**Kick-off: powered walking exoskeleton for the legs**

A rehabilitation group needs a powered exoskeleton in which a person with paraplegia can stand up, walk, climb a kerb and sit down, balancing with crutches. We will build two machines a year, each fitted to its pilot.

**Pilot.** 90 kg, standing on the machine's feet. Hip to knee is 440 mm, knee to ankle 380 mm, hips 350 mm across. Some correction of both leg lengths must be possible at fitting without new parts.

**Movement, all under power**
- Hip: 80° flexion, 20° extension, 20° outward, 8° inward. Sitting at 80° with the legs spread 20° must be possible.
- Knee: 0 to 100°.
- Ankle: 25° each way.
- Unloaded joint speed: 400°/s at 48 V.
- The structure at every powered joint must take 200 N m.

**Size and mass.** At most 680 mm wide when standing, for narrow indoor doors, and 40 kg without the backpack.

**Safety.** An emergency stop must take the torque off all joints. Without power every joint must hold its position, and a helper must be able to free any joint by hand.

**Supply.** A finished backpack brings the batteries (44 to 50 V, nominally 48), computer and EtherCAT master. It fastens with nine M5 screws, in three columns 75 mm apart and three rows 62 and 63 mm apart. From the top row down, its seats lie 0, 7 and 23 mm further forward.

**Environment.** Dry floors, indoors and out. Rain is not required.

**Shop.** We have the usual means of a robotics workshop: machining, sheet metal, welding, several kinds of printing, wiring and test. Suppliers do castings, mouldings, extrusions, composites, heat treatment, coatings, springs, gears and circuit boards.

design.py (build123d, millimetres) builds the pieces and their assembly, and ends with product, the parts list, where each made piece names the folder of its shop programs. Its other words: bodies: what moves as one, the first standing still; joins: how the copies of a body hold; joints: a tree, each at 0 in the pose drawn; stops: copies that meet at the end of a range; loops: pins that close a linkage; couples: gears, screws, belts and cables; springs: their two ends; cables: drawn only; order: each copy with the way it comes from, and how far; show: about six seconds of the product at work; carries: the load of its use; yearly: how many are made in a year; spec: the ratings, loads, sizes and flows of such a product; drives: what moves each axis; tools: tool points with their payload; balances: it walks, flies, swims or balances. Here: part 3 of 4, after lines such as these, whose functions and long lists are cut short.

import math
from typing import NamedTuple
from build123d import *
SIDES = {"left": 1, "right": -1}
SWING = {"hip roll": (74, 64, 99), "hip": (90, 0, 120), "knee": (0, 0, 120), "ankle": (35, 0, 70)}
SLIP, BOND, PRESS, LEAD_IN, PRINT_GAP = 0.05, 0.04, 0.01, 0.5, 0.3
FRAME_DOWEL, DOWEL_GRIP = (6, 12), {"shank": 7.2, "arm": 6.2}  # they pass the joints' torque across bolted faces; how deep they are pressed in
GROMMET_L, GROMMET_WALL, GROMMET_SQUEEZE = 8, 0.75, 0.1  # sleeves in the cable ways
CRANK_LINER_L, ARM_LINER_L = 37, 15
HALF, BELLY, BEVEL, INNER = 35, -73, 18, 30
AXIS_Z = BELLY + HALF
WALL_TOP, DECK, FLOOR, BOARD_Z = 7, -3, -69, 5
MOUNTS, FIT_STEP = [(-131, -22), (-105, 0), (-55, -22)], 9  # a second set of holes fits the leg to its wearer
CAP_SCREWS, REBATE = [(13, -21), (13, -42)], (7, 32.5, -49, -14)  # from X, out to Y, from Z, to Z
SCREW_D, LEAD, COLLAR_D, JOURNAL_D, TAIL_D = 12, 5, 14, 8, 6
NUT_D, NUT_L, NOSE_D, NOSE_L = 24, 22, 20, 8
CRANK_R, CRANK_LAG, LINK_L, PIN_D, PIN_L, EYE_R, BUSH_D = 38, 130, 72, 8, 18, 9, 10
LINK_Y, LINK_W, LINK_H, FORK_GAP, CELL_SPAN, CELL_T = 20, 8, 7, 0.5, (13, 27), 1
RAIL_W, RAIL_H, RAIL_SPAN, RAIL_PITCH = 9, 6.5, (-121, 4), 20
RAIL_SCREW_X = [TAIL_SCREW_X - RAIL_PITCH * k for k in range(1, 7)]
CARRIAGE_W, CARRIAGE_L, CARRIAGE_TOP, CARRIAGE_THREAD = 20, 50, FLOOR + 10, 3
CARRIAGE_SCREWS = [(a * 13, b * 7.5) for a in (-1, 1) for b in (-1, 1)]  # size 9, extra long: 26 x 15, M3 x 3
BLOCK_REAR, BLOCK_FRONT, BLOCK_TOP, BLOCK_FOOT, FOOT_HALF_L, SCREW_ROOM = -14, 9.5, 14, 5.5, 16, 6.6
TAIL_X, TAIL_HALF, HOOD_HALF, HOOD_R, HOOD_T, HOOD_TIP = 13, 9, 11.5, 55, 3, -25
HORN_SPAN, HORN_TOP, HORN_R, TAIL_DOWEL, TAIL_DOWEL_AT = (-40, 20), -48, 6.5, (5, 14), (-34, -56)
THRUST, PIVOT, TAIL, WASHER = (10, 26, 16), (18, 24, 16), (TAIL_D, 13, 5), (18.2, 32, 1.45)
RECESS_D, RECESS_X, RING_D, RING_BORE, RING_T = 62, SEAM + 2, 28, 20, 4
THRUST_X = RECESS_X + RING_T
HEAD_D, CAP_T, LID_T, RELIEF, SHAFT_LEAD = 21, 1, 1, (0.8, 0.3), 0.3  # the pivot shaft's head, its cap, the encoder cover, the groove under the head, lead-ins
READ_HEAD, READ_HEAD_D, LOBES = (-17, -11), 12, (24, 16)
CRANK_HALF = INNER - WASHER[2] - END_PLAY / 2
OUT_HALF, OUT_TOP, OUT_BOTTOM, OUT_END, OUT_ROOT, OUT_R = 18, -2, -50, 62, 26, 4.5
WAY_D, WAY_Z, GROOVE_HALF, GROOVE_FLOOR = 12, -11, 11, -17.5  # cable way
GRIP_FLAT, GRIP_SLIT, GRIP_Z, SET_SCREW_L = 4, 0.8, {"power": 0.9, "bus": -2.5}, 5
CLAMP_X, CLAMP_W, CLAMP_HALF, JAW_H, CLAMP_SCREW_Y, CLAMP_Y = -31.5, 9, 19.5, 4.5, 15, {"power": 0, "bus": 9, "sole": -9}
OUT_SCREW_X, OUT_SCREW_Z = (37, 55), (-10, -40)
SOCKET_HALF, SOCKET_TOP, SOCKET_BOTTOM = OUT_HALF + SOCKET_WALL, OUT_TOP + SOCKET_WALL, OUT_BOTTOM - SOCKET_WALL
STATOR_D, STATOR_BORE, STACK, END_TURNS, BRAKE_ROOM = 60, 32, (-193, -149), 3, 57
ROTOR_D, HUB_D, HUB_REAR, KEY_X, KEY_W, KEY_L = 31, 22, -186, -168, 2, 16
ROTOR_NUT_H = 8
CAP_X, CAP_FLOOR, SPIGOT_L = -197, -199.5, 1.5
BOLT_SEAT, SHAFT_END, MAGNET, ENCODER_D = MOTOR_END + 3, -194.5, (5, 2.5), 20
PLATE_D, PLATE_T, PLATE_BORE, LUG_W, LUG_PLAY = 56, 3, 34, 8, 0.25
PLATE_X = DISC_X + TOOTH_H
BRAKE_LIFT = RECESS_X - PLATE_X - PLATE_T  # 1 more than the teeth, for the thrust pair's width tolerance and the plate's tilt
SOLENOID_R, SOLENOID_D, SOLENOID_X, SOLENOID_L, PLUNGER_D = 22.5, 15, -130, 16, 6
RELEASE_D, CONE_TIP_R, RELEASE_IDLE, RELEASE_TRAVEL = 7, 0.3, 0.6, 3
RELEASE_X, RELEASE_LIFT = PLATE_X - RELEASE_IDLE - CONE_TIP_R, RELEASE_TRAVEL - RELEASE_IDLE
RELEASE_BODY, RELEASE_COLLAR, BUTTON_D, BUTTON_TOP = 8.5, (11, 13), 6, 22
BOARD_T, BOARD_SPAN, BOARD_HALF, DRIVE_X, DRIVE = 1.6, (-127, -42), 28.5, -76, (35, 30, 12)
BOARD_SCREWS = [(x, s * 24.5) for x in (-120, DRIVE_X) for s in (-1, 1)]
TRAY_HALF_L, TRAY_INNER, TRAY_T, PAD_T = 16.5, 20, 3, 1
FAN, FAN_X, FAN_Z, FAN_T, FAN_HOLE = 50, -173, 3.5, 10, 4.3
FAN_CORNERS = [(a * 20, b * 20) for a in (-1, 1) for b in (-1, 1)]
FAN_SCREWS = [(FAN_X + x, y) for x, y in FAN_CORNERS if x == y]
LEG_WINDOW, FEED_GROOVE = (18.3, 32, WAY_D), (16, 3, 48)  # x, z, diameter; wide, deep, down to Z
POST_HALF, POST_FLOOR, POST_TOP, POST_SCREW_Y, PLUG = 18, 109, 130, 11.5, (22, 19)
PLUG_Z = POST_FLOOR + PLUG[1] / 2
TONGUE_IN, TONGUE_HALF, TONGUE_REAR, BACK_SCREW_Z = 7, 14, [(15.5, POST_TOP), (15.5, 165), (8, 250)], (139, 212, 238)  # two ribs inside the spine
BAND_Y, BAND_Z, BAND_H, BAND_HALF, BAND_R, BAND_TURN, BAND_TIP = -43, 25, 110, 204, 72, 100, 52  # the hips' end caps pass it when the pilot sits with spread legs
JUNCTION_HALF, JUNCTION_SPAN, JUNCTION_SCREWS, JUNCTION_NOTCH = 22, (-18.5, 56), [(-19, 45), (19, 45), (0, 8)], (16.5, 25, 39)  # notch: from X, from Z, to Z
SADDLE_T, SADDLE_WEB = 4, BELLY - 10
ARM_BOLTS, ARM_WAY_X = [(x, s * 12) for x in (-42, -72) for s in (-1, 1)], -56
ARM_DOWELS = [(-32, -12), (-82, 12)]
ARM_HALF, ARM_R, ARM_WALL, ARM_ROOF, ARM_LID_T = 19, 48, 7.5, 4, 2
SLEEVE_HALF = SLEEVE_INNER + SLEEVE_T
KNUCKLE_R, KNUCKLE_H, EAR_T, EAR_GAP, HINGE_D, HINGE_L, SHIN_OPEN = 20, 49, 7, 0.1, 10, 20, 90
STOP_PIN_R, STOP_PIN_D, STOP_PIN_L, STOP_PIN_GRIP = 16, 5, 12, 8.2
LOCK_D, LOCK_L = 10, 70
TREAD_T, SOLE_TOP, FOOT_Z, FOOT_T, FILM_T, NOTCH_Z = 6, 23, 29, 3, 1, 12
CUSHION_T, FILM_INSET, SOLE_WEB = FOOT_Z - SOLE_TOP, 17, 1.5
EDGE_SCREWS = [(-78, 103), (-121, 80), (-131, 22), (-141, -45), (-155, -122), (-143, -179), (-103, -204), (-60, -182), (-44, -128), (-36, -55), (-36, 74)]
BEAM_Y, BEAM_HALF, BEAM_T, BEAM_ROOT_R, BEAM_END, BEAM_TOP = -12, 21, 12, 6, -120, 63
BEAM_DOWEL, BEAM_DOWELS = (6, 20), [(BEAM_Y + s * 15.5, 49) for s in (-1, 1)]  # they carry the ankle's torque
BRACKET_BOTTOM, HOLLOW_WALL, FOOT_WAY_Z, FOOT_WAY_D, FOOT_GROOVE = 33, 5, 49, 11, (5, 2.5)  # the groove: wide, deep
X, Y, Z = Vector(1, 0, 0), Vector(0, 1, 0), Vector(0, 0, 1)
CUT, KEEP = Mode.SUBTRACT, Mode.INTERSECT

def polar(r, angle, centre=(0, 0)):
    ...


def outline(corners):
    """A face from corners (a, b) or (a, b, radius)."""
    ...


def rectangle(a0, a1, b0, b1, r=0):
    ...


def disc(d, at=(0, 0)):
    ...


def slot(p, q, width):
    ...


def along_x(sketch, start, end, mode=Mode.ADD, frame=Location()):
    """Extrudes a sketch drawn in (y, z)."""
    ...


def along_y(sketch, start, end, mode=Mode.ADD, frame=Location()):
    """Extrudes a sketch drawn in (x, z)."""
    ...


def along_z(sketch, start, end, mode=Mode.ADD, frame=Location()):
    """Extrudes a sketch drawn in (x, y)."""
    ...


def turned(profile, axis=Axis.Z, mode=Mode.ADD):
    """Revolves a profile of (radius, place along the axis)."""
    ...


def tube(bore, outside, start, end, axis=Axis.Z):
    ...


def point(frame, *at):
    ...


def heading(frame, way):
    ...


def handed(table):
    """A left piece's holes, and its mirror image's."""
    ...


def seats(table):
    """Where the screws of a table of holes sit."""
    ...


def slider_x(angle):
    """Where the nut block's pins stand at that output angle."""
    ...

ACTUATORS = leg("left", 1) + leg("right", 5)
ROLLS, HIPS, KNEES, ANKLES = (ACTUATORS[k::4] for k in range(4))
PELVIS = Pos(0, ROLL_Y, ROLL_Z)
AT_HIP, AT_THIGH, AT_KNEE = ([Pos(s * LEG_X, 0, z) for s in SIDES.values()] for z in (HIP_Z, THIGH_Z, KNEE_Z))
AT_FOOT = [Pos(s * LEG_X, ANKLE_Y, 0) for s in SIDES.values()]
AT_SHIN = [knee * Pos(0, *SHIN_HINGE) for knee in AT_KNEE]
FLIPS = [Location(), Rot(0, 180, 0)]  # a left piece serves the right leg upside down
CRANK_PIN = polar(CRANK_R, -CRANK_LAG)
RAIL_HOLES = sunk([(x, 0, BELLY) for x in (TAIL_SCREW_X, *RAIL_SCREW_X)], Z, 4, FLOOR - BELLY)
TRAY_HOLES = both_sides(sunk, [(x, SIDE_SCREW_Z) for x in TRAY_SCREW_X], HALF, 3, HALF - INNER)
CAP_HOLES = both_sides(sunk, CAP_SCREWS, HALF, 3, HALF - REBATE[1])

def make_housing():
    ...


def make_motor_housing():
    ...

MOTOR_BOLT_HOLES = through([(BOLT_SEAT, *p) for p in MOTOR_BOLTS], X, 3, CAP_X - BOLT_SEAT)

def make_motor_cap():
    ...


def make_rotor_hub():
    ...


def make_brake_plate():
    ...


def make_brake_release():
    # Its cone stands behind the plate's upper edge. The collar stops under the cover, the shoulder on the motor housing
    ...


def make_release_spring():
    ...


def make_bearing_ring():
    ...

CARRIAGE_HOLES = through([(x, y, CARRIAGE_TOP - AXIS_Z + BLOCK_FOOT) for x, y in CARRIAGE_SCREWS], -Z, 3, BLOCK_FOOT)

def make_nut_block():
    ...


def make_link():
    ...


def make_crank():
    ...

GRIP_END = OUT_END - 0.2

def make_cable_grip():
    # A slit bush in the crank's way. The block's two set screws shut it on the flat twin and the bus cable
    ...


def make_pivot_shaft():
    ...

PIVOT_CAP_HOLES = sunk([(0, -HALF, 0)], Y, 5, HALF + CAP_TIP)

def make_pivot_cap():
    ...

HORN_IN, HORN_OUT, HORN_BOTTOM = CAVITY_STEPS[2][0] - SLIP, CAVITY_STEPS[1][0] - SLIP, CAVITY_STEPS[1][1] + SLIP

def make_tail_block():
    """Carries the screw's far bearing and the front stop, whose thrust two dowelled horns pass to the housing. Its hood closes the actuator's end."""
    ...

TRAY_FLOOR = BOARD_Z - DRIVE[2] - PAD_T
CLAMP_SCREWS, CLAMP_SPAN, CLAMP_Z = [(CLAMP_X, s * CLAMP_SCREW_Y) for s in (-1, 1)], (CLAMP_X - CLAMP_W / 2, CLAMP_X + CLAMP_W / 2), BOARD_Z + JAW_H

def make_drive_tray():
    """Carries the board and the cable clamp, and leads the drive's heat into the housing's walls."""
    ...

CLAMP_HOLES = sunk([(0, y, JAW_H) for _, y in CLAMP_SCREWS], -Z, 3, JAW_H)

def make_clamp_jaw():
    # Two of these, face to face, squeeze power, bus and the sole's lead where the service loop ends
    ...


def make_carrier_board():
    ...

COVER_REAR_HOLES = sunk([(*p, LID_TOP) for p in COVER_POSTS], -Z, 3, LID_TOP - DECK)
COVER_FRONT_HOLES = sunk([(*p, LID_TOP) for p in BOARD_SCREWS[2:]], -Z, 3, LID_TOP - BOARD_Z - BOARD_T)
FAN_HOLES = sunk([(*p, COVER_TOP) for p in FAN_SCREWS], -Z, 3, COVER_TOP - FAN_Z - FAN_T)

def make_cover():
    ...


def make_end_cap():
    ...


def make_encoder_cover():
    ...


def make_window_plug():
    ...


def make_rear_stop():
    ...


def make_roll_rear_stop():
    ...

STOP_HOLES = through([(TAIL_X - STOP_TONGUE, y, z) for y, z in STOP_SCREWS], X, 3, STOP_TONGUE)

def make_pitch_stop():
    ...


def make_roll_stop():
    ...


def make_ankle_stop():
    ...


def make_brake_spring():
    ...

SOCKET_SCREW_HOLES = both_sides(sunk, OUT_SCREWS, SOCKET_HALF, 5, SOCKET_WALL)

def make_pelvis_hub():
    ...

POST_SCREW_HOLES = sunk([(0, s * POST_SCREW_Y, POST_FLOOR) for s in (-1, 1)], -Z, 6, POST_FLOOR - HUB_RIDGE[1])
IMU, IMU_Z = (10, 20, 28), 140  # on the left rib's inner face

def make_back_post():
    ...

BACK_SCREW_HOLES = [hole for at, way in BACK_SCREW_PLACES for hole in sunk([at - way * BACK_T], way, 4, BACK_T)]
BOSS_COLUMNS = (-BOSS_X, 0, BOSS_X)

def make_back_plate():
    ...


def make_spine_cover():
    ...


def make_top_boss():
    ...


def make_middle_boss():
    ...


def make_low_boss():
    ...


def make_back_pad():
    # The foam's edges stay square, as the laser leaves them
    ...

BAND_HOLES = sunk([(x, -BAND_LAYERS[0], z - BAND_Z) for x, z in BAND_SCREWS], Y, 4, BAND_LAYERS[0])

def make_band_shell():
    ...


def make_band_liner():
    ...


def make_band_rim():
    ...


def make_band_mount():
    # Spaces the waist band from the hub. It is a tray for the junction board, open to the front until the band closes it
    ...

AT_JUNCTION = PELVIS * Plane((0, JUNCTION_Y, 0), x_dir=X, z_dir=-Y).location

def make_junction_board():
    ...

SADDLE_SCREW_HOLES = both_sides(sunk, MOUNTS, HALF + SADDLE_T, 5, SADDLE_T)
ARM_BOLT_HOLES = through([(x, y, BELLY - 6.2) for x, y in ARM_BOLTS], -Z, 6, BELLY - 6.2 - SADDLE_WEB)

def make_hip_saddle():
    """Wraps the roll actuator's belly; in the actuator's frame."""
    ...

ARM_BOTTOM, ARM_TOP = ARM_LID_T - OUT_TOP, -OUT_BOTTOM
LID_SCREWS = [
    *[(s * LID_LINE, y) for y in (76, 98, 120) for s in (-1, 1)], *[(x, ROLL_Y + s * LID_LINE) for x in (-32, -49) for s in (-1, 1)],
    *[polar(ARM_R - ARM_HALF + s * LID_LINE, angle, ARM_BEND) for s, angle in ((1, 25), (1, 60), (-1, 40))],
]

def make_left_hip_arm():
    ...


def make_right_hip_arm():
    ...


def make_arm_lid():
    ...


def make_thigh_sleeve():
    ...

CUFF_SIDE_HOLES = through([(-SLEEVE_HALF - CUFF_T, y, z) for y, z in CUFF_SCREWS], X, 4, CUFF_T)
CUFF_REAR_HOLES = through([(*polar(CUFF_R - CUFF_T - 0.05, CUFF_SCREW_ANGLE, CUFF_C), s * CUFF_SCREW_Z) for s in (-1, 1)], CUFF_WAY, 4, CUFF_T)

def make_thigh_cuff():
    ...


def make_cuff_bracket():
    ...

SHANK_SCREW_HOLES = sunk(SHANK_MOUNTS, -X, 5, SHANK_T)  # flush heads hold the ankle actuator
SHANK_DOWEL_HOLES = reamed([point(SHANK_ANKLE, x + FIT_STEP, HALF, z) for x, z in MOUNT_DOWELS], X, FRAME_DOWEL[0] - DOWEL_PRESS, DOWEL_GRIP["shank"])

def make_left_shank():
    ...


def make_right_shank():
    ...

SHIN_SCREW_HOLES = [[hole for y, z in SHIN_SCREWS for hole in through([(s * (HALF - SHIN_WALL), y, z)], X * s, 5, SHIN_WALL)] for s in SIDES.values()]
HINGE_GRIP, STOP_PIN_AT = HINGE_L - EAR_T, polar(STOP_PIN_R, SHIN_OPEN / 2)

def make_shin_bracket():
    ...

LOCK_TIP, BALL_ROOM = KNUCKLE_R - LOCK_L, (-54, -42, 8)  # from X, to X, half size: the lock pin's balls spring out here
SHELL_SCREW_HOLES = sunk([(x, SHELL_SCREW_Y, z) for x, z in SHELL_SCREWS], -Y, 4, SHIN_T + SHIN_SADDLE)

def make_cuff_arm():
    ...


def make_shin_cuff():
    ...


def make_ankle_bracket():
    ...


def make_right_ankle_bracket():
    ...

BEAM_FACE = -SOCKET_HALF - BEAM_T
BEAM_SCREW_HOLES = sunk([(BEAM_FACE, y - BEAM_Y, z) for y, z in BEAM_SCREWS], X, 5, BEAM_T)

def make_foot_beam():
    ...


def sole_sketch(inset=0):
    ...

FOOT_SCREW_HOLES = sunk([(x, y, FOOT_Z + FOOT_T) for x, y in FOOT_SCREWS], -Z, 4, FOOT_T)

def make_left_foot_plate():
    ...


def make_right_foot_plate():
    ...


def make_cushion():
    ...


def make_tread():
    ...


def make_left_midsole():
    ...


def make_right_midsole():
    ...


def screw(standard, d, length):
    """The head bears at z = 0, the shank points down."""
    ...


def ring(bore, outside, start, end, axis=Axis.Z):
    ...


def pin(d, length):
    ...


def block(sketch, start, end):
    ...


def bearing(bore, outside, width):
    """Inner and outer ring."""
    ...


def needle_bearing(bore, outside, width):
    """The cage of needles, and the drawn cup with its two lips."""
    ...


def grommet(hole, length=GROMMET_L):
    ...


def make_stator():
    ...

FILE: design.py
def make_ball_screw():
    collar = THRUST_X + THRUST[2]
    steps = [(JOURNAL_D, SHAFT_END, THRUST_X + 0.5), (THRUST[0], THRUST_X + 0.5, collar), (COLLAR_D, collar, collar + 4), (SCREW_D, collar + 4, TAIL_X - 1.5), (TAIL_D + 2, TAIL_X - 1.5, TAIL_X), (TAIL_D, TAIL_X, TAIL_X + TAIL[2])]
    with BuildPart() as shaft:
        turned([(0, SHAFT_END), *[(d / 2, x) for d, *span in steps for x in span], (0, TAIL_X + TAIL[2])], Axis.X)
        along_y(rectangle(KEY_X - KEY_L / 2, KEY_X + KEY_L / 2, -KEY_W / 2, KEY_W / 2), JOURNAL_D / 2 - KEY_W / 2, JOURNAL_D, CUT)
        along_x(disc(MAGNET[0] + BOND), SHAFT_END, SHAFT_END + 1.5, CUT)
    return shaft.part


def make_ball_nut():
    with BuildPart() as nut:
        tube(SCREW_D + 0.1, NOSE_D, BLOCK_FRONT - NOSE_L, BLOCK_FRONT, Axis.X)
        tube(SCREW_D + 0.1, NUT_D, BLOCK_FRONT, BLOCK_FRONT + NUT_L, Axis.X)
    return nut.part


def make_rail():
    with BuildPart() as rail:
        along_x(rectangle(-RAIL_W / 2, RAIL_W / 2, FLOOR, FLOOR + RAIL_H), *RAIL_SPAN)
        along_z([disc(4, (x, 0)) for x in RAIL_SCREW_X], FLOOR, FLOOR + RAIL_H, CUT)
    return rail.part


def make_carriage():
    top, floor = CARRIAGE_TOP - AXIS_Z, FLOOR - AXIS_Z
    with BuildPart() as carriage:
        section = rectangle(-CARRIAGE_W / 2, CARRIAGE_W / 2, floor + 2, top) - rectangle(-RAIL_W / 2 - 0.03, RAIL_W / 2 + 0.03, floor, floor + RAIL_H + 0.03)
        along_x(section, -CARRIAGE_L / 2, CARRIAGE_L / 2)
        along_z([disc(3, p) for p in CARRIAGE_SCREWS], top - CARRIAGE_THREAD, top, CUT)
    return carriage.part


def make_load_cell():
    """A potted bridge of strain gauges, folded over a link's top and sides."""
    with BuildPart() as cell:
        along_x(rectangle(-LINK_W / 2 - CELL_T, LINK_W / 2 + CELL_T, -LINK_H / 2, LINK_H / 2 + CELL_T) - rectangle(-LINK_W / 2, LINK_W / 2, -LINK_H, LINK_H / 2), *CELL_SPAN)
    return cell.part


def set_screw(d, length):
    """Its top face lies at z = 0."""
    with BuildPart() as part:
        turned([(0, -length), (0.35 * d, -length), (d / 2, 0.15 * d - length), (d / 2, 0), (0, 0)])
        along_z(outline([polar(0.29 * d, 60 * k) for k in range(6)]), -0.4 * d, 0, CUT)
    return part.part


def nut(d, across, height):
    return block(outline([polar(across / math.sqrt(3), 60 * k) for k in range(6)]) - disc(d), 0, height)


def make_solenoid():
    with BuildPart() as body:
        tube(PLUNGER_D + 0.06, SOLENOID_D - BOND, SOLENOID_X, SOLENOID_X + SOLENOID_L - 1, Axis.X)
    return body.part


def make_plunger():
    shoulder = PLATE_X + PLATE_T
    with BuildPart() as plunger:
        turned([(0, PLATE_X + 0.2), (1.5, PLATE_X + 0.2), (1.5, shoulder), (PLUNGER_D / 2, shoulder), (PLUNGER_D / 2, SOLENOID_X + 12), (0, SOLENOID_X + 12)], Axis.X)
    return plunger.part


def make_fan():
    with BuildPart() as fan:
        along_z(rectangle(-FAN / 2, FAN / 2, -FAN / 2, FAN / 2, 4) - disc(FAN - 3) - [disc(FAN_HOLE, p) for p in FAN_CORNERS], 0, FAN_T)
        along_z([disc(22), *[slot(polar(9, 360 * k / 7), polar(FAN / 2 - 2.5, 360 * k / 7 + 25), 4) for k in range(7)]], 1, FAN_T - 1)
    return fan.part


def make_read_head():
    with BuildPart() as head:
        along_y(disc(READ_HEAD_D - BOND, READ_HEAD), INNER, HALF - LID_T)
    return head.part


def make_supply_socket():
    with BuildPart() as socket:
        along_y(rectangle(-PLUG[0] / 2 + BOND, PLUG[0] / 2 - BOND, -PLUG[1] / 2 + BOND, PLUG[1] / 2 - BOND, 3.5), 2, SOCKET_HALF - 1)
        along_y(rectangle(1.5 - PLUG[0] / 2, PLUG[0] / 2 - 1.5, 1.5 - PLUG[1] / 2, PLUG[1] / 2 - 1.5, 2), 11, SOCKET_HALF, CUT)
    return socket.part


def make_lock_pin():
    with BuildPart() as lock:
        turned([(0, LOCK_TIP), (LOCK_D / 2 - 1, LOCK_TIP), (LOCK_D / 2, LOCK_TIP + 1), (LOCK_D / 2, KNUCKLE_R), (13, KNUCKLE_R), (13, KNUCKLE_R + 4), (11, KNUCKLE_R + 6), (4, KNUCKLE_R + 6), (3, KNUCKLE_R + 4), (0, KNUCKLE_R + 4)], Axis.X)
    return lock.part


def make_pressure_pad():
    return block(sole_sketch(FILM_INSET), -FILM_T / 2, FILM_T / 2)


# ================================================================ screws and other placed copies
def facing(at, way):
    return Plane(at, z_dir=way).location


PIVOT_SEATS = [facing((0, s * (CRANK_HALF - PIVOT[2]), 0), Y * s) for s in (1, -1)]
PIN_SEATS = [facing((0, s * (CRANK_HALF - PIN_L), 0), Y * s) for s in (1, -1)]
BUSH_SEATS = [facing((x, -LINK_W / 2, 0), Y) for x in (0, LINK_L)]
WASHER_SEATS = [facing((0, s * CRANK_HALF, 0), Y * s) for s in (1, -1)]
TAIL_DOWEL_SEATS = [facing((TAIL_DOWEL_AT[0], s * (HORN_IN + 1), TAIL_DOWEL_AT[1]), Y * s) for s in (1, -1)]
PITCHES, PLUGGED, LINED, GRIPPED = HIPS + KNEES, HIPS + KNEES + ANKLES, ROLLS + HIPS, ROLLS + HIPS + KNEES
AT_CLAMP = Pos(CLAMP_X, 0, CLAMP_Z)
LINKS = {"A": 1, "B": -1}
THIGH_PLACES = [thigh * flip for thigh, flip in zip(AT_THIGH, FLIPS)]
BEAM_PLACES = [foot * Pos(0, BEAM_Y, 0) * Rot(0, 0, 90 - 90 * s) for foot, s in zip(AT_FOOT, SIDES.values())]
AT_BAND = PELVIS * Pos(0, BAND_Y, BAND_Z)

if __name__ == "__main__":
    housing, motor_housing, motor_cap, rotor_hub, brake_plate = make_housing(), make_motor_housing(), make_motor_cap(), make_rotor_hub(), make_brake_plate()
    bearing_ring, nut_block, link, crank, tail_block = make_bearing_ring(), make_nut_block(), make_link(), make_crank(), make_tail_block()
    pivot_shaft, pivot_cap, drive_tray, carrier_board, brake_spring = make_pivot_shaft(), make_pivot_cap(), make_drive_tray(), make_carrier_board(), make_brake_spring()
    cover, end_cap, encoder_cover, window_plug, brake_release = make_cover(), make_end_cap(), make_encoder_cover(), make_window_plug(), make_brake_release()
    release_spring, cable_grip, clamp_jaw = make_release_spring(), make_cable_grip(), make_clamp_jaw()
    rear_stop_ring, roll_rear_stop, pitch_stop, roll_stop, ankle_stop = make_rear_stop(), make_roll_rear_stop(), make_pitch_stop(), make_roll_stop(), make_ankle_stop()
    top_boss, middle_boss, low_boss = make_top_boss(), make_middle_boss(), make_low_boss()
    band_rim, saddle, arm_lid, sleeve, thigh_cuff, cuff_bracket = make_band_rim(), make_hip_saddle(), make_arm_lid(), make_thigh_sleeve(), make_thigh_cuff(), make_cuff_bracket()
    shin_bracket, cuff_arm, shin_cuff, foot_beam, cushion, tread = make_shin_bracket(), make_cuff_arm(), make_shin_cuff(), make_foot_beam(), make_cushion(), make_tread()

    stator, ball_screw, ball_nut, rail, carriage, load_cell = make_stator(), make_ball_screw(), make_ball_nut(), make_rail(), make_carriage(), make_load_cell()
    solenoid, plunger, fan, read_head, lock_pin, pressure_pad = make_solenoid(), make_plunger(), make_fan(), make_read_head(), make_lock_pin(), make_pressure_pad()
    rotor, encoder_ring, bush = ring(HUB_D, ROTOR_D, *STACK, Axis.X), ring(33, 38, CRANK_HALF, CRANK_HALF + 1, Axis.Y), ring(PIN_D + 0.03, BUSH_D, 0, LINK_W)
    (thrust_inner, thrust_outer), (pivot_inner, pivot_outer), (tail_inner, tail_outer) = bearing(*THRUST), needle_bearing(*PIVOT), bearing(*TAIL)
    encoder, magnet, key = block(disc(ENCODER_D), 0, 2.5), block(disc(MAGNET[0]), 0, MAGNET[1]), block(rectangle(-KEY_L / 2, KEY_L / 2, 0, KEY_W), -KEY_W / 2, KEY_W / 2)
    drive_plan = rectangle(-DRIVE[0] / 2, DRIVE[0] / 2, -DRIVE[1] / 2, DRIVE[1] / 2, 1)
    drive, thermal_pad = block(drive_plan, -DRIVE[2], 0), block(drive_plan, 0, PAD_T + 0.2)
    rotor_nut, fan_nut, cap_insert, washer, set_5x5 = nut(JOURNAL_D, 13, ROTOR_NUT_H), nut(3, 5.5, 4), ring(3, 4, -3, 0), ring(*WASHER[:2], 0, WASHER[2]), set_screw(5, SET_SCREW_L)
    way_grommet, foot_grommet, crank_grommet, arm_grommet = grommet(WAY_D), grommet(FOOT_WAY_D), grommet(WAY_D, CRANK_LINER_L), grommet(WAY_D, ARM_LINER_L)
    link_pin, hinge_pin, stop_pin, tail_dowel, beam_dowel, frame_dowel = pin(PIN_D, PIN_L), pin(HINGE_D, HINGE_L), pin(STOP_PIN_D, STOP_PIN_L), pin(*TAIL_DOWEL), pin(*BEAM_DOWEL), pin(*FRAME_DOWEL)
    sunk_3x6, sunk_3x12, sunk_3x16, sunk_3x20, sunk_3x25 = (screw("ISO10642", 3, length) for length in (6, 12, 16, 20, 25))
    sunk_4x10, sunk_4x12, sunk_4x16, sunk_4x30 = (screw("ISO10642", 4, length) for length in (10, 12, 16, 30))
    sunk_5x10, sunk_5x16, sunk_5x20, sunk_6x20 = (screw("ISO10642", *size) for size in ((5, 10), (5, 16), (5, 20), (6, 20)))
    cap_3x20, cap_3x70, cap_5x10, cap_6x16 = (screw("ISO4762", *size) for size in ((3, 20), (3, 70), (5, 10), (6, 16)))
    button_3x6, button_3x8, button_3x12 = (screw("ISO7380", 3, length) for length in (6, 8, 12))
    button_4x10, button_4x12, button_5x8 = (screw("ISO7380", *size) for size in ((4, 10), (4, 12), (5, 8)))

    assembly = Compound(children=[
        PELVIS * make_pelvis_hub(),  # Pelvis hub-1
        PELVIS * make_back_post(),  # Back post-1
        PELVIS * make_back_plate(),  # Back plate-1
        PELVIS * make_spine_cover(),  # Spine cover-1
        *[PELVIS * Pos(x, 0, 0) * top_boss for x in BOSS_COLUMNS],  # Top boss
        *[PELVIS * Pos(x, 0, 0) * middle_boss for x in BOSS_COLUMNS],  # Middle boss
        *[PELVIS * Pos(x, 0, 0) * low_boss for x in BOSS_COLUMNS],  # Low boss
        PELVIS * make_back_pad(),  # Back pad-1
        PELVIS * make_band_mount(),  # Band mount-1
        AT_BAND * make_band_shell(),  # Band shell-1
        AT_BAND * make_band_liner(),  # Band liner-1
        *[AT_BAND * flip * band_rim for flip in FLIPS],  # Band rim
        AT_JUNCTION * make_junction_board(),  # Junction board-1
        PELVIS * Pos(0, 0, PLUG_Z) * make_supply_socket(),  # Supply socket-1
        PELVIS * Pos(TONGUE_IN, -5, IMU_Z) * block(rectangle(-IMU[0], 0, -IMU[1] / 2, IMU[1] / 2), 0, IMU[2]),  # Inertial unit-1
        *[PELVIS * facing((s * LEG_WINDOW[0], -SOCKET_HALF, LEG_WINDOW[1]), Y) * way_grommet for s in SIDES.values()],  # Hub grommet
        *[PELVIS * at * sunk_6x20 for at in seats(POST_SCREW_HOLES)],  # Post screw
        *[PELVIS * at * sunk_4x12 for at in seats(BACK_SCREW_HOLES)],  # Back screw
        *[AT_BAND * at * sunk_4x30 for at in seats(BAND_HOLES)],  # Band screw
        *[AT_JUNCTION * Pos(*p, BOARD_T) * button_3x12 for p in JUNCTION_SCREWS],  # Junction screw

        *[a.place * housing for a in ACTUATORS],  # Housing
        *[a.screw * motor_housing for a in ACTUATORS],  # Motor housing
        *[a.screw * motor_cap for a in ACTUATORS],  # Motor cap
        *[a.screw * stator for a in ACTUATORS],  # Stator
        *[a.screw * rotor for a in ACTUATORS],  # Rotor
        *[a.screw * rotor_hub for a in ACTUATORS],  # Rotor hub
        *[a.screw * Pos(KEY_X, JOURNAL_D / 2 - KEY_W / 2, 0) * key for a in ACTUATORS],  # Key
        *[a.screw * facing((HUB_REAR, 0, 0), -X) * rotor_nut for a in ACTUATORS],  # Rotor nut
        *[a.screw * facing((SHAFT_END + 1.5, 0, 0), -X) * magnet for a in ACTUATORS],  # Encoder magnet
        *[a.screw * facing((CAP_FLOOR - 0.5, 0, 0), X) * encoder for a in ACTUATORS],  # Motor encoder
        *[a.screw * brake_plate for a in ACTUATORS],  # Brake plate
        *[a.screw * Pos(0, 0, SOLENOID_R) * solenoid for a in ACTUATORS],  # Solenoid
        *[a.screw * Pos(0, 0, SOLENOID_R) * plunger for a in ACTUATORS],  # Solenoid plunger
        *[a.screw * facing((PLATE_X + PLATE_T, 0, SOLENOID_R), X) * brake_spring for a in ACTUATORS],  # Brake spring
        *[a.place * Pos(RELEASE_X, 0, 0) * brake_release for a in ACTUATORS],  # Brake release
        *[a.place * Pos(RELEASE_X, 0, DECK) * release_spring for a in ACTUATORS],  # Release spring
        *[a.screw * Pos(RECESS_X, 0, 0) * bearing_ring for a in ACTUATORS],  # Bearing ring
        *[a.screw * facing((THRUST_X, 0, 0), X) * thrust_inner for a in ACTUATORS],  # Thrust bearing inner
        *[a.screw * facing((THRUST_X, 0, 0), X) * thrust_outer for a in ACTUATORS],  # Thrust bearing outer
        *[a.screw * facing((TAIL_X, 0, 0), X) * tail_inner for a in ACTUATORS],  # Tail bearing inner
        *[a.screw * facing((TAIL_X, 0, 0), X) * tail_outer for a in ACTUATORS],  # Tail bearing outer
        *[a.place * tail_block for a in ACTUATORS],  # Tail block
        *[a.place * at * tail_dowel for a in ACTUATORS for at in TAIL_DOWEL_SEATS],  # Tail dowel
        *[a.screw * ball_screw for a in ACTUATORS],  # Ball screw
        *[a.slider * ball_nut for a in ACTUATORS],  # Ball nut
        *[a.slider * nut_block for a in ACTUATORS],  # Nut block
        *[a.slider * carriage for a in ACTUATORS],  # Carriage
        *[a.place * rail for a in ACTUATORS],  # Rail
        *[a.link(s) * link for a in ACTUATORS for s in LINKS.values()],  # Link
        *[a.link(s) * at * bush for a in ACTUATORS for s in LINKS.values() for at in BUSH_SEATS],  # Link bush
        *[a.link(s) * load_cell for a in ACTUATORS for s in LINKS.values()],  # Load cell
        *[a.slider * at * link_pin for a in ACTUATORS for at in PIN_SEATS],  # Block pin
        *[a.crank * Pos(CRANK_PIN[0], 0, CRANK_PIN[1]) * at * link_pin for a in ACTUATORS for at in PIN_SEATS],  # Crank pin
        *[a.crank * crank for a in ACTUATORS],  # Crank
        *[a.crank * at * pivot_inner for a in ACTUATORS for at in PIVOT_SEATS],  # Pivot bearing inner
        *[a.crank * at * pivot_outer for a in ACTUATORS for at in PIVOT_SEATS],  # Pivot bearing outer
        *[a.crank * at * washer for a in ACTUATORS for at in WASHER_SEATS],  # Pivot washer
        *[a.place * pivot_shaft for a in ACTUATORS],  # Pivot shaft
        *[a.place * pivot_cap for a in ACTUATORS],  # Pivot cap
        *[a.crank * encoder_ring for a in ACTUATORS],  # Encoder ring
        *[a.place * read_head for a in ACTUATORS],  # Encoder read head
        *[a.place * encoder_cover for a in ACTUATORS],  # Encoder cover
        *[a.place * drive_tray for a in ACTUATORS],  # Drive tray
        *[a.place * Pos(DRIVE_X, 0, TRAY_FLOOR) * thermal_pad for a in ACTUATORS],  # Thermal pad
        *[a.place * Pos(DRIVE_X, 0, BOARD_Z) * drive for a in ACTUATORS],  # Servo drive
        *[a.place * Pos(0, 0, BOARD_Z) * carrier_board for a in ACTUATORS],  # Carrier board
        *[a.place * Pos(FAN_X, 0, FAN_Z) * fan for a in ACTUATORS],  # Fan
        *[a.place * cover for a in ACTUATORS],  # Cover
        *[a.place * end_cap for a in ACTUATORS],  # End cap
        *[a.place * Pos(0, 0, BELLY) * window_plug for a in PLUGGED],  # Window plug
        *[a.crank * facing((GRIP_END - CRANK_LINER_L, 0, WAY_Z), X) * crank_grommet for a in ANKLES],  # Crank grommet
        *[a.crank * Pos(0, 0, WAY_Z) * cable_grip for a in GRIPPED],  # Cable grip
        *[a.crank * Pos(x, 0, WAY_Z + GRIP_FLAT + SET_SCREW_L) * set_5x5 for a in GRIPPED for x in OUT_SCREW_X],  # Grip screw
        *[a.place * AT_CLAMP * flip * clamp_jaw for a in ACTUATORS for flip in FLIPS[::-1]],  # Clamp jaw
        *[a.place * AT_CLAMP * at * sunk_3x16 for a in ACTUATORS for at in seats(CLAMP_HOLES)],  # Clamp screw
        *[a.crank * facing((OUT_END + 0.1, 0, WAY_Z), X) * way_grommet for a in LINED],  # Socket grommet
        *[a.screw * rear_stop_ring for a in PLUGGED],  # Rear stop
        *[a.screw * roll_rear_stop for a in ROLLS],  # Roll rear stop
        *[a.place * pitch_stop for a in PITCHES],  # Pitch stop
        *[a.place * roll_stop for a in ROLLS],  # Roll stop
        *[a.place * ankle_stop for a in ANKLES],  # Ankle stop
        *[a.place * at * button_3x8 for a in ACTUATORS for at in seats(STOP_HOLES)],  # Stop screw
        *[a.place * at * sunk_4x10 for a in ACTUATORS for at in seats(RAIL_HOLES)],  # Rail screw
        *[a.slider * at * button_3x8 for a in ACTUATORS for at in seats(CARRIAGE_HOLES)],  # Carriage screw
        *[a.screw * at * cap_3x70 for a in ACTUATORS for at in seats(MOTOR_BOLT_HOLES)],  # Motor bolt
        *[a.place * at * sunk_5x16 for a in ACTUATORS for at in seats(PIVOT_CAP_HOLES)],  # Pivot screw
        *[a.place * at * sunk_3x12 for a in ACTUATORS for at in seats(TRAY_HOLES)],  # Tray screw
        *[a.place * Pos(*p, BOARD_Z + BOARD_T) * button_3x6 for a in ACTUATORS for p in BOARD_SCREWS[:2]],  # Board screw
        *[a.place * at * sunk_3x20 for a in ACTUATORS for at in seats(FAN_HOLES)],  # Fan screw
        *[a.place * facing((*p, FAN_Z), -Z) * fan_nut for a in ACTUATORS for p in FAN_SCREWS],  # Fan nut
        *[a.place * at * sunk_3x25 for a in ACTUATORS for at in seats(COVER_REAR_HOLES)],  # Cover rear screw
        *[a.place * at * sunk_3x16 for a in ACTUATORS for at in seats(COVER_FRONT_HOLES)],  # Cover front screw
        *[a.place * at * sunk_3x6 for a in ACTUATORS for at in seats(CAP_HOLES)],  # End cap screw
        *[a.place * at * Pos(0, 0, REBATE[1] - SLIP - HALF) * cap_insert for a in ACTUATORS for at in seats(CAP_HOLES)],  # End cap insert
        *[a.crank * at * sunk_5x10 for a in ACTUATORS for at in seats(SOCKET_SCREW_HOLES)],  # Socket screw

        *[a.place * saddle for a in ROLLS],  # Hip saddle
        AT_HIP[0] * make_left_hip_arm(),  # Left hip arm-1
        AT_HIP[1] * make_right_hip_arm(),  # Right hip arm-1
        *[hip * Pos(0, 0, ARM_BOTTOM - ARM_LID_T / 2) * flip * arm_lid for hip, flip in zip(AT_HIP, FLIPS)],  # Arm lid
        *[hip * facing((s * x, y, ARM_BOTTOM - ARM_LID_T), -Z) * button_4x10 for hip, s in zip(AT_HIP, SIDES.values()) for x, y in LID_SCREWS],  # Lid screw
        *[a.place * facing((ARM_WAY_X, 0, SADDLE_WEB - 1), -Z) * arm_grommet for a in ROLLS],  # Arm grommet
        *[a.place * at * sunk_5x10 for a in ROLLS for at in seats(SADDLE_SCREW_HOLES)],  # Saddle screw
        *[a.place * at * cap_6x16 for a in ROLLS for at in seats(ARM_BOLT_HOLES)],  # Arm bolt
        *[a.place * Pos(x, y, SADDLE_WEB - DOWEL_GRIP["arm"]) * frame_dowel for a in ROLLS for x, y in ARM_DOWELS],  # Arm dowel
        *[thigh * sleeve for thigh in THIGH_PLACES],  # Thigh sleeve
        *[thigh * cuff_bracket for thigh in THIGH_PLACES],  # Cuff bracket
        *[thigh * thigh_cuff for thigh in THIGH_PLACES],  # Thigh cuff
        *[a.place * facing((x, s * SLEEVE_HALF, z), Y * s) * button_5x8 for pair in zip(HIPS, KNEES) for a in pair for s in (1, -1) for x, z in MOUNTS],  # Sleeve screw
        *[thigh * at * button_4x12 for thigh in THIGH_PLACES for at in seats(CUFF_SIDE_HOLES)],  # Cuff side screw
        *[thigh * at * button_4x10 for thigh in THIGH_PLACES for at in seats(CUFF_REAR_HOLES)],  # Cuff rear screw

        AT_KNEE[0] * make_left_shank(),  # Left shank-1
        AT_KNEE[1] * make_right_shank(),  # Right shank-1
        *[knee * at * sunk_5x20 for knee, table in zip(AT_KNEE, handed(SHANK_SCREW_HOLES)) for at in seats(table)],  # Shank screw
        *[knee * at * Pos(0, 0, -DOWEL_GRIP["shank"]) * frame_dowel for knee, table in zip(AT_KNEE, handed(SHANK_DOWEL_HOLES)) for at in seats(table)],  # Shank dowel
        *[knee * shin_bracket for knee in AT_KNEE],  # Shin bracket
        *[knee * at * cap_5x10 for knee, table in zip(AT_KNEE, SHIN_SCREW_HOLES) for at in seats(table)],  # Shin screw
        *[shin * flip * cuff_arm for shin, flip in zip(AT_SHIN, FLIPS)],  # Cuff arm
        *[shin * flip * shin_cuff for shin, flip in zip(AT_SHIN, FLIPS)],  # Shin cuff
        *[shin * flip * at * sunk_4x16 for shin, flip in zip(AT_SHIN, FLIPS) for at in seats(SHELL_SCREW_HOLES)],  # Shell screw
        *[shin * facing((0, 0, s * (KNUCKLE_H / 2 - HINGE_GRIP)), Z * s) * hinge_pin for shin in AT_SHIN for s in (1, -1)],  # Hinge pin
        *[shin * Pos(s * STOP_PIN_AT[0], STOP_PIN_AT[1], KNUCKLE_H / 2 - STOP_PIN_GRIP) * stop_pin for shin, s in zip(AT_SHIN, SIDES.values())],  # Stop pin
        *[shin * flip * lock_pin for shin, flip in zip(AT_SHIN, FLIPS)],  # Lock pin

        AT_FOOT[0] * make_ankle_bracket(),  # Ankle bracket-1
        AT_FOOT[1] * make_right_ankle_bracket(),  # Right ankle bracket-1
        *[place * foot_beam for place in BEAM_PLACES],  # Foot beam
        *[place * facing((FOOT_GROOVE[1] - SOCKET_HALF, 0, FOOT_WAY_Z), X) * foot_grommet for place in BEAM_PLACES],  # Bracket grommet
        *[place * at * sunk_5x20 for place in BEAM_PLACES for at in seats(BEAM_SCREW_HOLES)],  # Beam screw
        *[place * facing((BEAM_FACE, y - BEAM_Y, z), X) * beam_dowel for place in BEAM_PLACES for y, z in BEAM_DOWELS],  # Beam dowel
        AT_FOOT[0] * make_left_foot_plate(),  # Left foot plate-1
        AT_FOOT[1] * make_right_foot_plate(),  # Right foot plate-1
        *[foot * Pos(0, 0, TREAD_T + FILM_T / 2) * flip * pressure_pad for foot, flip in zip(AT_FOOT, FLIPS)],  # Pressure pad
        *[foot * Pos(0, 0, SOLE_TOP + CUSHION_T / 2) * flip * cushion for foot, flip in zip(AT_FOOT, FLIPS)],  # Cushion
        AT_FOOT[0] * make_left_midsole(),  # Left midsole-1
        AT_FOOT[1] * make_right_midsole(),  # Right midsole-1
        *[foot * Pos(0, 0, TREAD_T / 2) * flip * tread for foot, flip in zip(AT_FOOT, FLIPS)],  # Tread
        *[foot * at * sunk_4x10 for foot, table in zip(AT_FOOT, handed(FOOT_SCREW_HOLES)) for at in seats(table)],  # Foot screw
        *[foot * facing((s * x, y, NOTCH_Z), -Z) * cap_3x20 for foot, s in zip(AT_FOOT, SIDES.values()) for x, y in EDGE_SCREWS],  # Edge screw
    ])


# ================================================================ the product
BLUE, GREY, PEWTER, LILAC = "#33649e anodised aluminium", "#b9b9b9 plastic", "#8b897c anodised aluminium", "#b4b1c8 anodised aluminium"
STRONG, PLAIN = "aluminium 7075-T6", "aluminium 6061-T6"
MADE = {
    "Housing": (STRONG, BLUE), "Motor housing": (PLAIN, BLUE), "Motor cap": (PLAIN, BLUE), "Crank": (STRONG, BLUE), "Pivot cap": (STRONG, BLUE),
    "Rotor hub": (STRONG, "#6b6b66 anodised aluminium"), "Brake plate": (STRONG, "#6b6b66 anodised aluminium"), "Nut block": (STRONG, "aluminium"),
    "Tail block": (STRONG, "#b9b9b9 anodised aluminium"), "Drive tray": (PLAIN, "aluminium"),
    "Bearing ring": ("alloy steel 42CrMo4", "blackened steel"), "Link": ("alloy steel 42CrMo4", "blackened steel"), "Pivot shaft": ("bearing steel 100Cr6", "steel"),
    "Brake spring": ("spring steel", "steel"), "Carrier board": ("FR4", "green plastic"), "Junction board": ("FR4", "green plastic"),
    "Cover": ("PA12", GREY), "End cap": ("PA12", GREY), "Encoder cover": ("PA12", GREY), "Window plug": ("rubber", "#5c5c5c rubber"),
    "Roll stop": ("PA12", "white plastic"), "Ankle stop": ("PA12", "white plastic"),
    "Pelvis hub": (STRONG, BLUE), "Back post": (STRONG, "#4fa89a anodised aluminium"), "Back plate": (STRONG, "#7d7d7d anodised aluminium"), "Back pad": ("foam", "#505053 foam"),
    "Band mount": ("PA12", "#48484a plastic"), "Band shell": (PLAIN, "#58585b anodised aluminium"), "Band liner": ("foam", "#4a4a4d foam"), "Band rim": ("foam", "#505053 foam"),
    "Hip saddle": (PLAIN, BLUE), "Left hip arm": (STRONG, BLUE), "Right hip arm": (STRONG, BLUE), "Arm lid": (PLAIN, BLUE),
    "Thigh sleeve": ("aluminium 5052-H32", PEWTER), "Thigh cuff": (STRONG, PEWTER), "Cuff bracket": (PLAIN, "#55555f anodised aluminium"),
    "Left shank": (STRONG, PEWTER), "Right shank": (STRONG, PEWTER), "Shin bracket": (STRONG, PEWTER), "Shin cuff": ("PA12", "#8b897c paint"),
    "Ankle bracket": (STRONG, "#8e94a2 anodised aluminium"), "Foot beam": (STRONG, LILAC), "Left foot plate": (STRONG, LILAC), "Right foot plate": (STRONG, LILAC),
    "Cushion": ("foam", "black foam"), "Left midsole": ("PA12", "#b8b99c plastic"), "Right midsole": ("PA12", "#b8b99c plastic"), "Tread": ("rubber", "#b8b99c rubber"),
    "Brake release": (STRONG, "#b9b9b9 anodised aluminium"), "Cuff arm": (STRONG, PEWTER), "Right ankle bracket": (STRONG, "#8e94a2 anodised aluminium"),
    **dict.fromkeys(["Pitch stop", "Rear stop", "Roll rear stop"], ("PA12", "white plastic")),
    **dict.fromkeys(["Spine cover", "Top boss", "Middle boss", "Low boss"], ("PA12", "#7d7d7d plastic")),
    "Release spring": ("spring steel", "steel"), **dict.fromkeys(["Cable grip", "Clamp jaw"], ("PA12", "black plastic")),
}
STANDARD = {
    "ISO10642 M3x6": ["End cap screw"], "ISO10642 M3x12": ["Tray screw"], "ISO10642 M3x16": ["Cover front screw", "Clamp screw"], "ISO10642 M3x20": ["Fan screw"], "ISO10642 M3x25": ["Cover rear screw"],
    "ISO10642 M4x10": ["Rail screw", "Foot screw"], "ISO10642 M4x12": ["Back screw"], "ISO10642 M4x16": ["Shell screw"], "ISO10642 M4x30": ["Band screw"],
    "ISO10642 M5x10": ["Socket screw", "Saddle screw"], "ISO10642 M5x16": ["Pivot screw"], "ISO10642 M5x20": ["Shank screw", "Beam screw"], "ISO10642 M6x20": ["Post screw"],
    "ISO4762 M3x20": ["Edge screw"], "ISO4762 M3x70": ["Motor bolt"], "ISO4762 M5x10": ["Shin screw"], "ISO4762 M6x16": ["Arm bolt"],
    "ISO7380 M3x6": ["Board screw"], "ISO7380 M3x8": ["Stop screw", "Carriage screw"], "ISO7380 M3x12": ["Junction screw"],
    "ISO7380 M4x10": ["Cuff rear screw", "Lid screw"], "ISO7380 M4x12": ["Cuff side screw"], "ISO7380 M5x8": ["Sleeve screw"],
    "ISO10511 M3": ["Fan nut"], "INSERT M3x3": ["End cap insert"], "MAGNET 5x2.5": ["Encoder magnet"], "ISO4026 M5x5": ["Grip screw"],
    "ISO2338 8x18": ["Block pin", "Crank pin"], "ISO2338 10x20": ["Hinge pin"], "ISO2338 5x12": ["Stop pin"], "ISO2338 5x14": ["Tail dowel"], "ISO2338 6x20": ["Beam dowel"],
    "ISO2338 6x12": ["Arm dowel", "Shank dowel"],
    "BEARING 686": ["Tail bearing inner", "Tail bearing outer"],
}
BLACKENED = ["Tray screw", "End cap screw", "Rail screw", "Socket screw", "Saddle screw", "Pivot screw", "Motor bolt", "Carriage screw", "Arm bolt", "Lid screw", "Cuff side screw", "Cuff rear screw", "Grip screw"]
SCREW_FINISH = {**dict.fromkeys(BLACKENED, "blackened steel"), "Sleeve screw": "zinc steel"}


def thread(male, d, pitch, start, end):
    return {"male": male, "d": d, "pitch": pitch, "from": list(start), "to": list(end)}


def unit(name, grams, material="steel", finish="steel", threads=()):
    return {"bought": name, "grams": grams, "material": material, "finish": finish, **({"threads": list(threads)} if threads else {})}


BALL_SCREW, GUIDE = "ground ball screw 12 x 5 with nose-threaded nut and wipers, ends machined, 9 kN static", "miniature linear guide MLL 9, extra-long carriage, 5.3 kN static, rail 125 long, tapped from below"
THRUST_PAIR = "matched pair of sealed angular-contact ball bearings 7000 B, 40 degrees, 10 x 26 x 16"
NEEDLES = "drawn-cup needle roller bearing HK 1816, 18 x 24 x 16, 17 kN static"
SOLENOID = "tubular pull solenoid 15 x 15 with a conical plunger, 48 ohms, 4 W lasting; 7 N at 2.5 mm on 42 V, holds 8 N on 14 V"
MOTOR = "frameless brushless motor 60 x 44 with four thermistors, 48 V, 1.1 N m lasting, 4.7 N m peak"
GROMMETS = [(WAY_D, GROMMET_L, "Hub Socket"), (WAY_D, ARM_LINER_L, "Arm"), (WAY_D, CRANK_LINER_L, "Crank"), (FOOT_WAY_D, GROMMET_L, "Bracket")]
UNITS = {
    "Stator": unit(MOTOR, 470, finish="copper"), "Rotor": unit(MOTOR, 120),
    "Ball screw": unit(BALL_SCREW, 140, threads=[thread(True, JOURNAL_D, 1, (HUB_REAR + 0.5, 0, 0), (SHAFT_END, 0, 0))]),
    "Ball nut": unit(BALL_SCREW, 65, threads=[thread(True, NOSE_D, 1, (BLOCK_FRONT, 0, 0), (BLOCK_FRONT - NOSE_L, 0, 0))]),
    "Rail": unit(GUIDE, 44, threads=[thread(False, 4, 0.7, (x, 0, FLOOR), (x, 0, FLOOR + RAIL_H)) for x in RAIL_SCREW_X]),
    "Carriage": unit(GUIDE, 34, threads=[thread(False, 3, 0.5, (*p, CARRIAGE_TOP - AXIS_Z), (*p, CARRIAGE_TOP - AXIS_Z - CARRIAGE_THREAD)) for p in CARRIAGE_SCREWS]),
    "Thrust bearing inner": unit(THRUST_PAIR, 12), "Thrust bearing outer": unit(THRUST_PAIR, 26),
    "Pivot bearing inner": unit(NEEDLES, 8), "Pivot bearing outer": unit(NEEDLES, 10),
    "Pivot washer": unit("thrust washer 18 x 32 x 1.5 h11, PTFE-lined steel", 6),
    "Load cell": unit("full bridge of bonded foil strain gauges, 350 ohms, zero within 1 mV/V, potted, with lead", 1, "plastic", "black plastic"),
    "Link bush": unit("plain bush 8 x 10 x 8, PTFE-lined bronze", 2, "bronze", "bronze"),
    "Rotor nut": unit("all-metal self-locking nut ISO 10513 M8 x 1", 6, threads=[thread(False, JOURNAL_D, 1, (0, 0, 0), (0, 0, ROTOR_NUT_H))]),
    "Key": unit("parallel key DIN 6885 2 x 2 x 16", 0.5),
    "Solenoid": unit(SOLENOID, 16), "Solenoid plunger": unit(SOLENOID, 4.5, threads=[thread(True, 3, 0.5, (PLATE_X + PLATE_T, 0, 0), (PLATE_X + 0.2, 0, 0))]),
    "Motor encoder": unit("on-axis magnetic encoder board, 20 across, 5 V, with A B Z and commutation tracks U V W that are valid at power-up", 2, "FR4", "green plastic"),
    "Encoder ring": unit("magnetic ring 38 x 33 for an absolute encoder", 2, finish="black plastic"),
    "Encoder read head": unit("absolute magnetic encoder read head, 12 across, 5 V", 2, "plastic", "black plastic"),
    "Servo drive": unit("miniature EtherCAT servo drive 35 x 30 x 12, 80 V, 50 A peak, with two inputs for safe torque off, Hall inputs and an SPI port", 22, "aluminium", "brass"),
    "Thermal pad": unit("thermal gap pad 35 x 30 x 1.2", 3, "silicone", "grey rubber"),
    "Fan": unit("fan 50 x 50 x 10, 12 V 1 W", 18, "plastic", "black plastic"),
    **{
        f"{place} grommet": unit(f"slit rubber sleeve grommet for a hole of {hole}, {length} long", round(hole * length / 320, 1), "rubber", "black rubber")
        for hole, length, places in GROMMETS for place in places.split()
    },
    "Supply socket": unit("hybrid panel socket with latch, 60 V, four contacts for 40 A and 16 for signals", 18, "plastic", "black plastic"),
    "Inertial unit": unit("inertial measurement unit 28 x 20 x 10, 5 V", 9, "aluminium", "red paint"),
    "Lock pin": unit(f"ball lock pin {LOCK_D} x {LOCK_L} overall with button head, hardened", 58, "stainless steel", "stainless steel"),
    "Pressure pad": unit("pressure-sensing insole film with four resistive zones, 1 mm, trimmed to the sole", 25, "PET", "black plastic"),
}

THREADS = {
    "Housing": [thread(False, RING_D, 1, (RECESS_X, 0, AXIS_Z), (THRUST_X + 0.5, 0, AXIS_Z))],
    "Bearing ring": [thread(True, RING_D, 1, (0, 0, 0), (RING_T, 0, 0))],
}
PIECES = {
    **{name: {"folder": name.lower().replace(" ", "_"), "material": material, "finish": finish, **({"threads": THREADS[name]} if name in THREADS else {})} for name, (material, finish) in MADE.items()},
    **{name: {"bought": size, **({"finish": SCREW_FINISH[name]} if name in SCREW_FINISH else {})} for size, names in STANDARD.items() for name in names},
    **UNITS,
}

# Copies in each actuator, and in each leg
EACH = {
    "Link": 2, "Link bush": 4, "Load cell": 2, "Block pin": 2, "Crank pin": 2, "Pivot bearing inner": 2, "Pivot bearing outer": 2, "Pivot washer": 2, "Tail dowel": 2, "Stop screw": 2,
    "Rail screw": 7, "Carriage screw": 4, "Motor bolt": 4, "Tray screw": 6, "Board screw": 2, "Fan screw": 2, "Fan nut": 2, "Cover rear screw": 2, "Cover front screw": 2,
    "End cap screw": 4, "End cap insert": 4, "Socket screw": 8, "Saddle screw": 6, "Arm bolt": 4, "Lid screw": len(LID_SCREWS), "Sleeve screw": 12, "Cuff side screw": 2, "Cuff rear screw": 2,
    "Shank screw": 3, "Shin screw": 4, "Hinge pin": 2, "Shell screw": 2, "Beam screw": 4, "Beam dowel": 2, "Foot screw": 6, "Edge screw": len(EDGE_SCREWS),
    "Grip screw": 2, "Clamp jaw": 2, "Clamp screw": 2, "Arm dowel": 2, "Shank dowel": 2,
    "Post screw": 2, "Back screw": 6, "Top boss": 3, "Middle boss": 3, "Low boss": 3, "Band screw": 4, "Junction screw": 3, "Band rim": 2, "Hub grommet": 2,
}
ONLY_IN = {
    "Window plug": PLUGGED, "Rear stop": PLUGGED, "Roll rear stop": ROLLS, "Pitch stop": PITCHES, "Roll stop": ROLLS, "Ankle stop": ANKLES, "Socket grommet": LINED,
    "Crank grommet": ANKLES, "Cable grip": GRIPPED, "Grip screw": GRIPPED,
}
REAR_STOPS, FRONT_STOPS = ("Rear stop", "Roll rear stop"), ("Pitch stop", "Roll stop", "Ankle stop")


def copies(number, *names):
    return [f"{name}-{(number - 1) * EACH.get(name, 1) + k + 1}" for name in names for k in range(EACH.get(name, 1))]


def of(a, *names):
    """An actuator's copies of those pieces."""
    return [c for name in names if a in ONLY_IN.get(name, ACTUATORS) for c in copies(ONLY_IN.get(name, ACTUATORS).index(a) + 1, name)]


def put(names, way=None, travel=0, frame=Location()):
    return {"put": names, **({"from": heading(frame, way), "travel": travel} if way else {})}


def from_both_sides(names, travel, frame):
    """The first half of the copies goes in from +Y, the second from -Y."""
    half = len(names) // 2
    return [put(names[:half], Y, travel, frame), put(names[half:], -Y, travel, frame)]


def group(name, *steps):
    return {"group": name, "steps": list(steps)}


BODIES = {"pelvis": [], **{f"{side} {part}": [] for side in SIDES for part in ("hip link", "thigh", "shank", "foot")}}
JOINS, JOINTS, LOOPS, COUPLES, STOPS, SPRINGS, DRIVES, ORDER = [], [], [], [], [], [], [], []
BRAKES_OFF = {f"{a.name} brake": BRAKE_LIFT for a in ACTUATORS}
MOTOR_RATED, MOTOR_PEAK, EFFICIENCY, SPEED, JOINT_LOAD = 1.1, 4.7, 0.9, 400, 200
# Every thread in metal, the ball nut's nose and the bearing ring too, is set in threadlocker that no join lists
# The solenoids work the brakes: each lifts its plate once the motor has taken the load off the teeth. Without power a helper eases the limb and holds the release down.


def joint_torque(a, motor_torque):
    ratio = (slider_x(a.angle + 0.5) - slider_x(a.angle - 0.5)) * 360 / LEAD
    return round(motor_torque * ratio * EFFICIENCY)


def link_copies(a, side, name):
    """Those of an actuator's copies that belong to link A or B."""
    both = of(a, name)
    return both[:len(both) // 2] if LINKS[side] > 0 else both[len(both) // 2:]


def actuator_mechanism(a):
    at, ahead, across = a.place.position, heading(a.place, X), heading(a.place, Y)
    one = lambda name: of(a, name)[0]
    BODIES[a.carrier] += of(
        a, "Housing", "Motor housing", "Motor cap", "Stator", "Motor encoder", "Solenoid", "Brake spring", "Bearing ring", "Thrust bearing outer", "Tail bearing outer", "Tail block", "Rail",
        "Pivot bearing inner", "Pivot shaft", "Pivot cap", "Encoder read head", "Encoder cover", "Drive tray", "Thermal pad", "Servo drive", "Carrier board", "Fan", "Cover", "End cap",
        "Window plug", *REAR_STOPS, *FRONT_STOPS, "Stop screw", "Tail dowel", "Release spring", "Clamp jaw", "Clamp screw",
        "Rail screw", "Motor bolt", "Pivot screw", "Tray screw", "Board screw", "Fan screw", "Fan nut", "Cover rear screw", "Cover front screw", "End cap screw", "End cap insert")
    BODIES[a.output] += of(a, "Crank", "Crank pin", "Pivot bearing outer", "Pivot washer", "Encoder ring", "Socket screw", "Crank grommet", "Socket grommet", "Cable grip", "Grip screw")
    parts = {
        "carriage": ["Carriage", "Nut block", "Ball nut", "Block pin", "Carriage screw"], "brake": ["Brake plate", "Solenoid plunger"], "release": ["Brake release"],
        "rotor": ["Ball screw", "Rotor", "Rotor hub", "Key", "Rotor nut", "Encoder magnet", "Thrust bearing inner", "Tail bearing inner"],
    }
    BODIES.update({f"{a.name} {part}": of(a, *names) for part, names in parts.items()})
    for first, second, how in [
        ("Stator", "Motor housing", "glue"), ("Rotor", "Rotor hub", "glue"), ("Encoder magnet", "Ball screw", "glue"), ("Motor encoder", "Motor cap", "glue"), ("Solenoid", "Housing", "glue"),
        ("Encoder ring", "Crank", "glue"), ("Encoder read head", "Housing", "glue"), ("Servo drive", "Carrier board", "solder"),
        ("Pivot washer", "Crank", "glue"), *[(name, "Housing", "glue") for name in REAR_STOPS],
        ("Pivot shaft", "Housing", "press"), ("Tail dowel", "Housing", "press"), ("Block pin", "Nut block", "press"), ("Crank pin", "Crank", "press"), ("Pivot bearing outer", "Crank", "press"), ("Tail bearing outer", "Tail block", "press"),
        ("Window plug", "Housing", "press"), ("Crank grommet", "Crank", "press"),
        ("Encoder cover", "Housing", "glue"), ("Thermal pad", "Drive tray", "glue"),  # self-adhesive, and peeled off for service
        ("Tail bearing inner", "Ball screw", "press"),  # a push fit that lets the warm screw grow
        ("End cap insert", "End cap", "press"),  # melted in
    ]:
        JOINS.extend([p, q, how] for p in of(a, first) for q in of(a, second))

    standing, least, most = SWING[a.joint]
    on, moves, sense = (a.output, a.carrier, 1) if "hip" in a.joint else (a.carrier, a.output, -1)
    JOINTS.extend([
        {"name": a.name, "type": "hinge", "on": on, "moves": moves, "at": at, "axis": across * sense, "range": [least - standing, most - standing], "after": BRAKES_OFF},
        {"name": f"{a.name} carriage", "type": "slide", "on": a.carrier, "moves": f"{a.name} carriage", "at": a.slider.position, "axis": ahead},
        {"name": f"{a.name} rotor", "type": "hinge", "on": a.carrier, "moves": f"{a.name} rotor", "at": point(a.screw, STACK[1], 0, 0), "axis": ahead},
        {"name": f"{a.name} brake", "type": "slide", "on": a.carrier, "moves": f"{a.name} brake", "at": point(a.screw, SOLENOID_X, 0, SOLENOID_R), "axis": ahead, "range": [0, BRAKE_LIFT]},
        {
            "name": f"{a.name} release", "type": "slide", "on": a.carrier, "moves": f"{a.name} release", "at": point(a.place, RELEASE_X, 0, DECK), "axis": heading(a.place, -Z),
            "range": [0, RELEASE_TRAVEL], "after": {f"{a.name} brake": RELEASE_LIFT},
        },
    ])
    for side, s in LINKS.items():
        name, (bar,), (cell,), bushes = f"{a.name} link {side}", *(link_copies(a, side, piece) for piece in ("Link", "Load cell", "Link bush"))
        BODIES[name] = [bar, cell, *bushes]
        JOINS.extend([[cell, bar, "glue"], *[[bush, bar, "press"] for bush in bushes]])
        JOINTS.append({"name": name, "type": "hinge", "on": f"{a.name} carriage", "moves": name, "at": a.link(s).position, "axis": across})
        LOOPS.append({"between": [name, a.output], "at": point(a.link(s), LINK_L, 0, 0), "axis": across})
    STOPS.append({"joint": a.name, "at": least - standing, "between": of(a, "Nut block", *REAR_STOPS)})
    STOPS.append({"joint": a.name, "at": most - standing, "between": of(a, "Ball nut", *FRONT_STOPS)})
    COUPLES.append({"follows": f"{a.name} rotor", "drive": f"{a.name} carriage", "ratio": -360 / LEAD, "between": [one("Ball screw"), one("Ball nut")], "unit": True})
    STOPS.extend({"joint": f"{a.name} brake", "at": lift, "between": [one("Brake plate"), one(name)]} for lift, name in ((0, "Rotor hub"), (BRAKE_LIFT, "Housing")))
    SPRINGS.append({"copy": one("Brake spring"), "from": [a.carrier, point(a.screw, SOLENOID_X, 0, SOLENOID_R)], "to": [f"{a.name} brake", point(a.screw, PLATE_X + PLATE_T, 0, SOLENOID_R)]})
    STOPS.extend({"joint": f"{a.name} release", "at": at, "between": [one("Brake release"), one(name)]} for at, name in ((0, "Cover"), (RELEASE_TRAVEL, "Motor housing")))
    SPRINGS.append({"copy": one("Release spring"), "from": [a.carrier, point(a.place, RELEASE_X, 0, DECK)], "to": [f"{a.name} release", point(a.place, RELEASE_X, 0, RELEASE_COLLAR[0])]})
    DRIVES.append({"joint": a.name, "by": [one("Stator"), one("Rotor")], "rated": joint_torque(a, MOTOR_RATED), "peak": joint_torque(a, MOTOR_PEAK), "speed": SPEED, "brake": True})
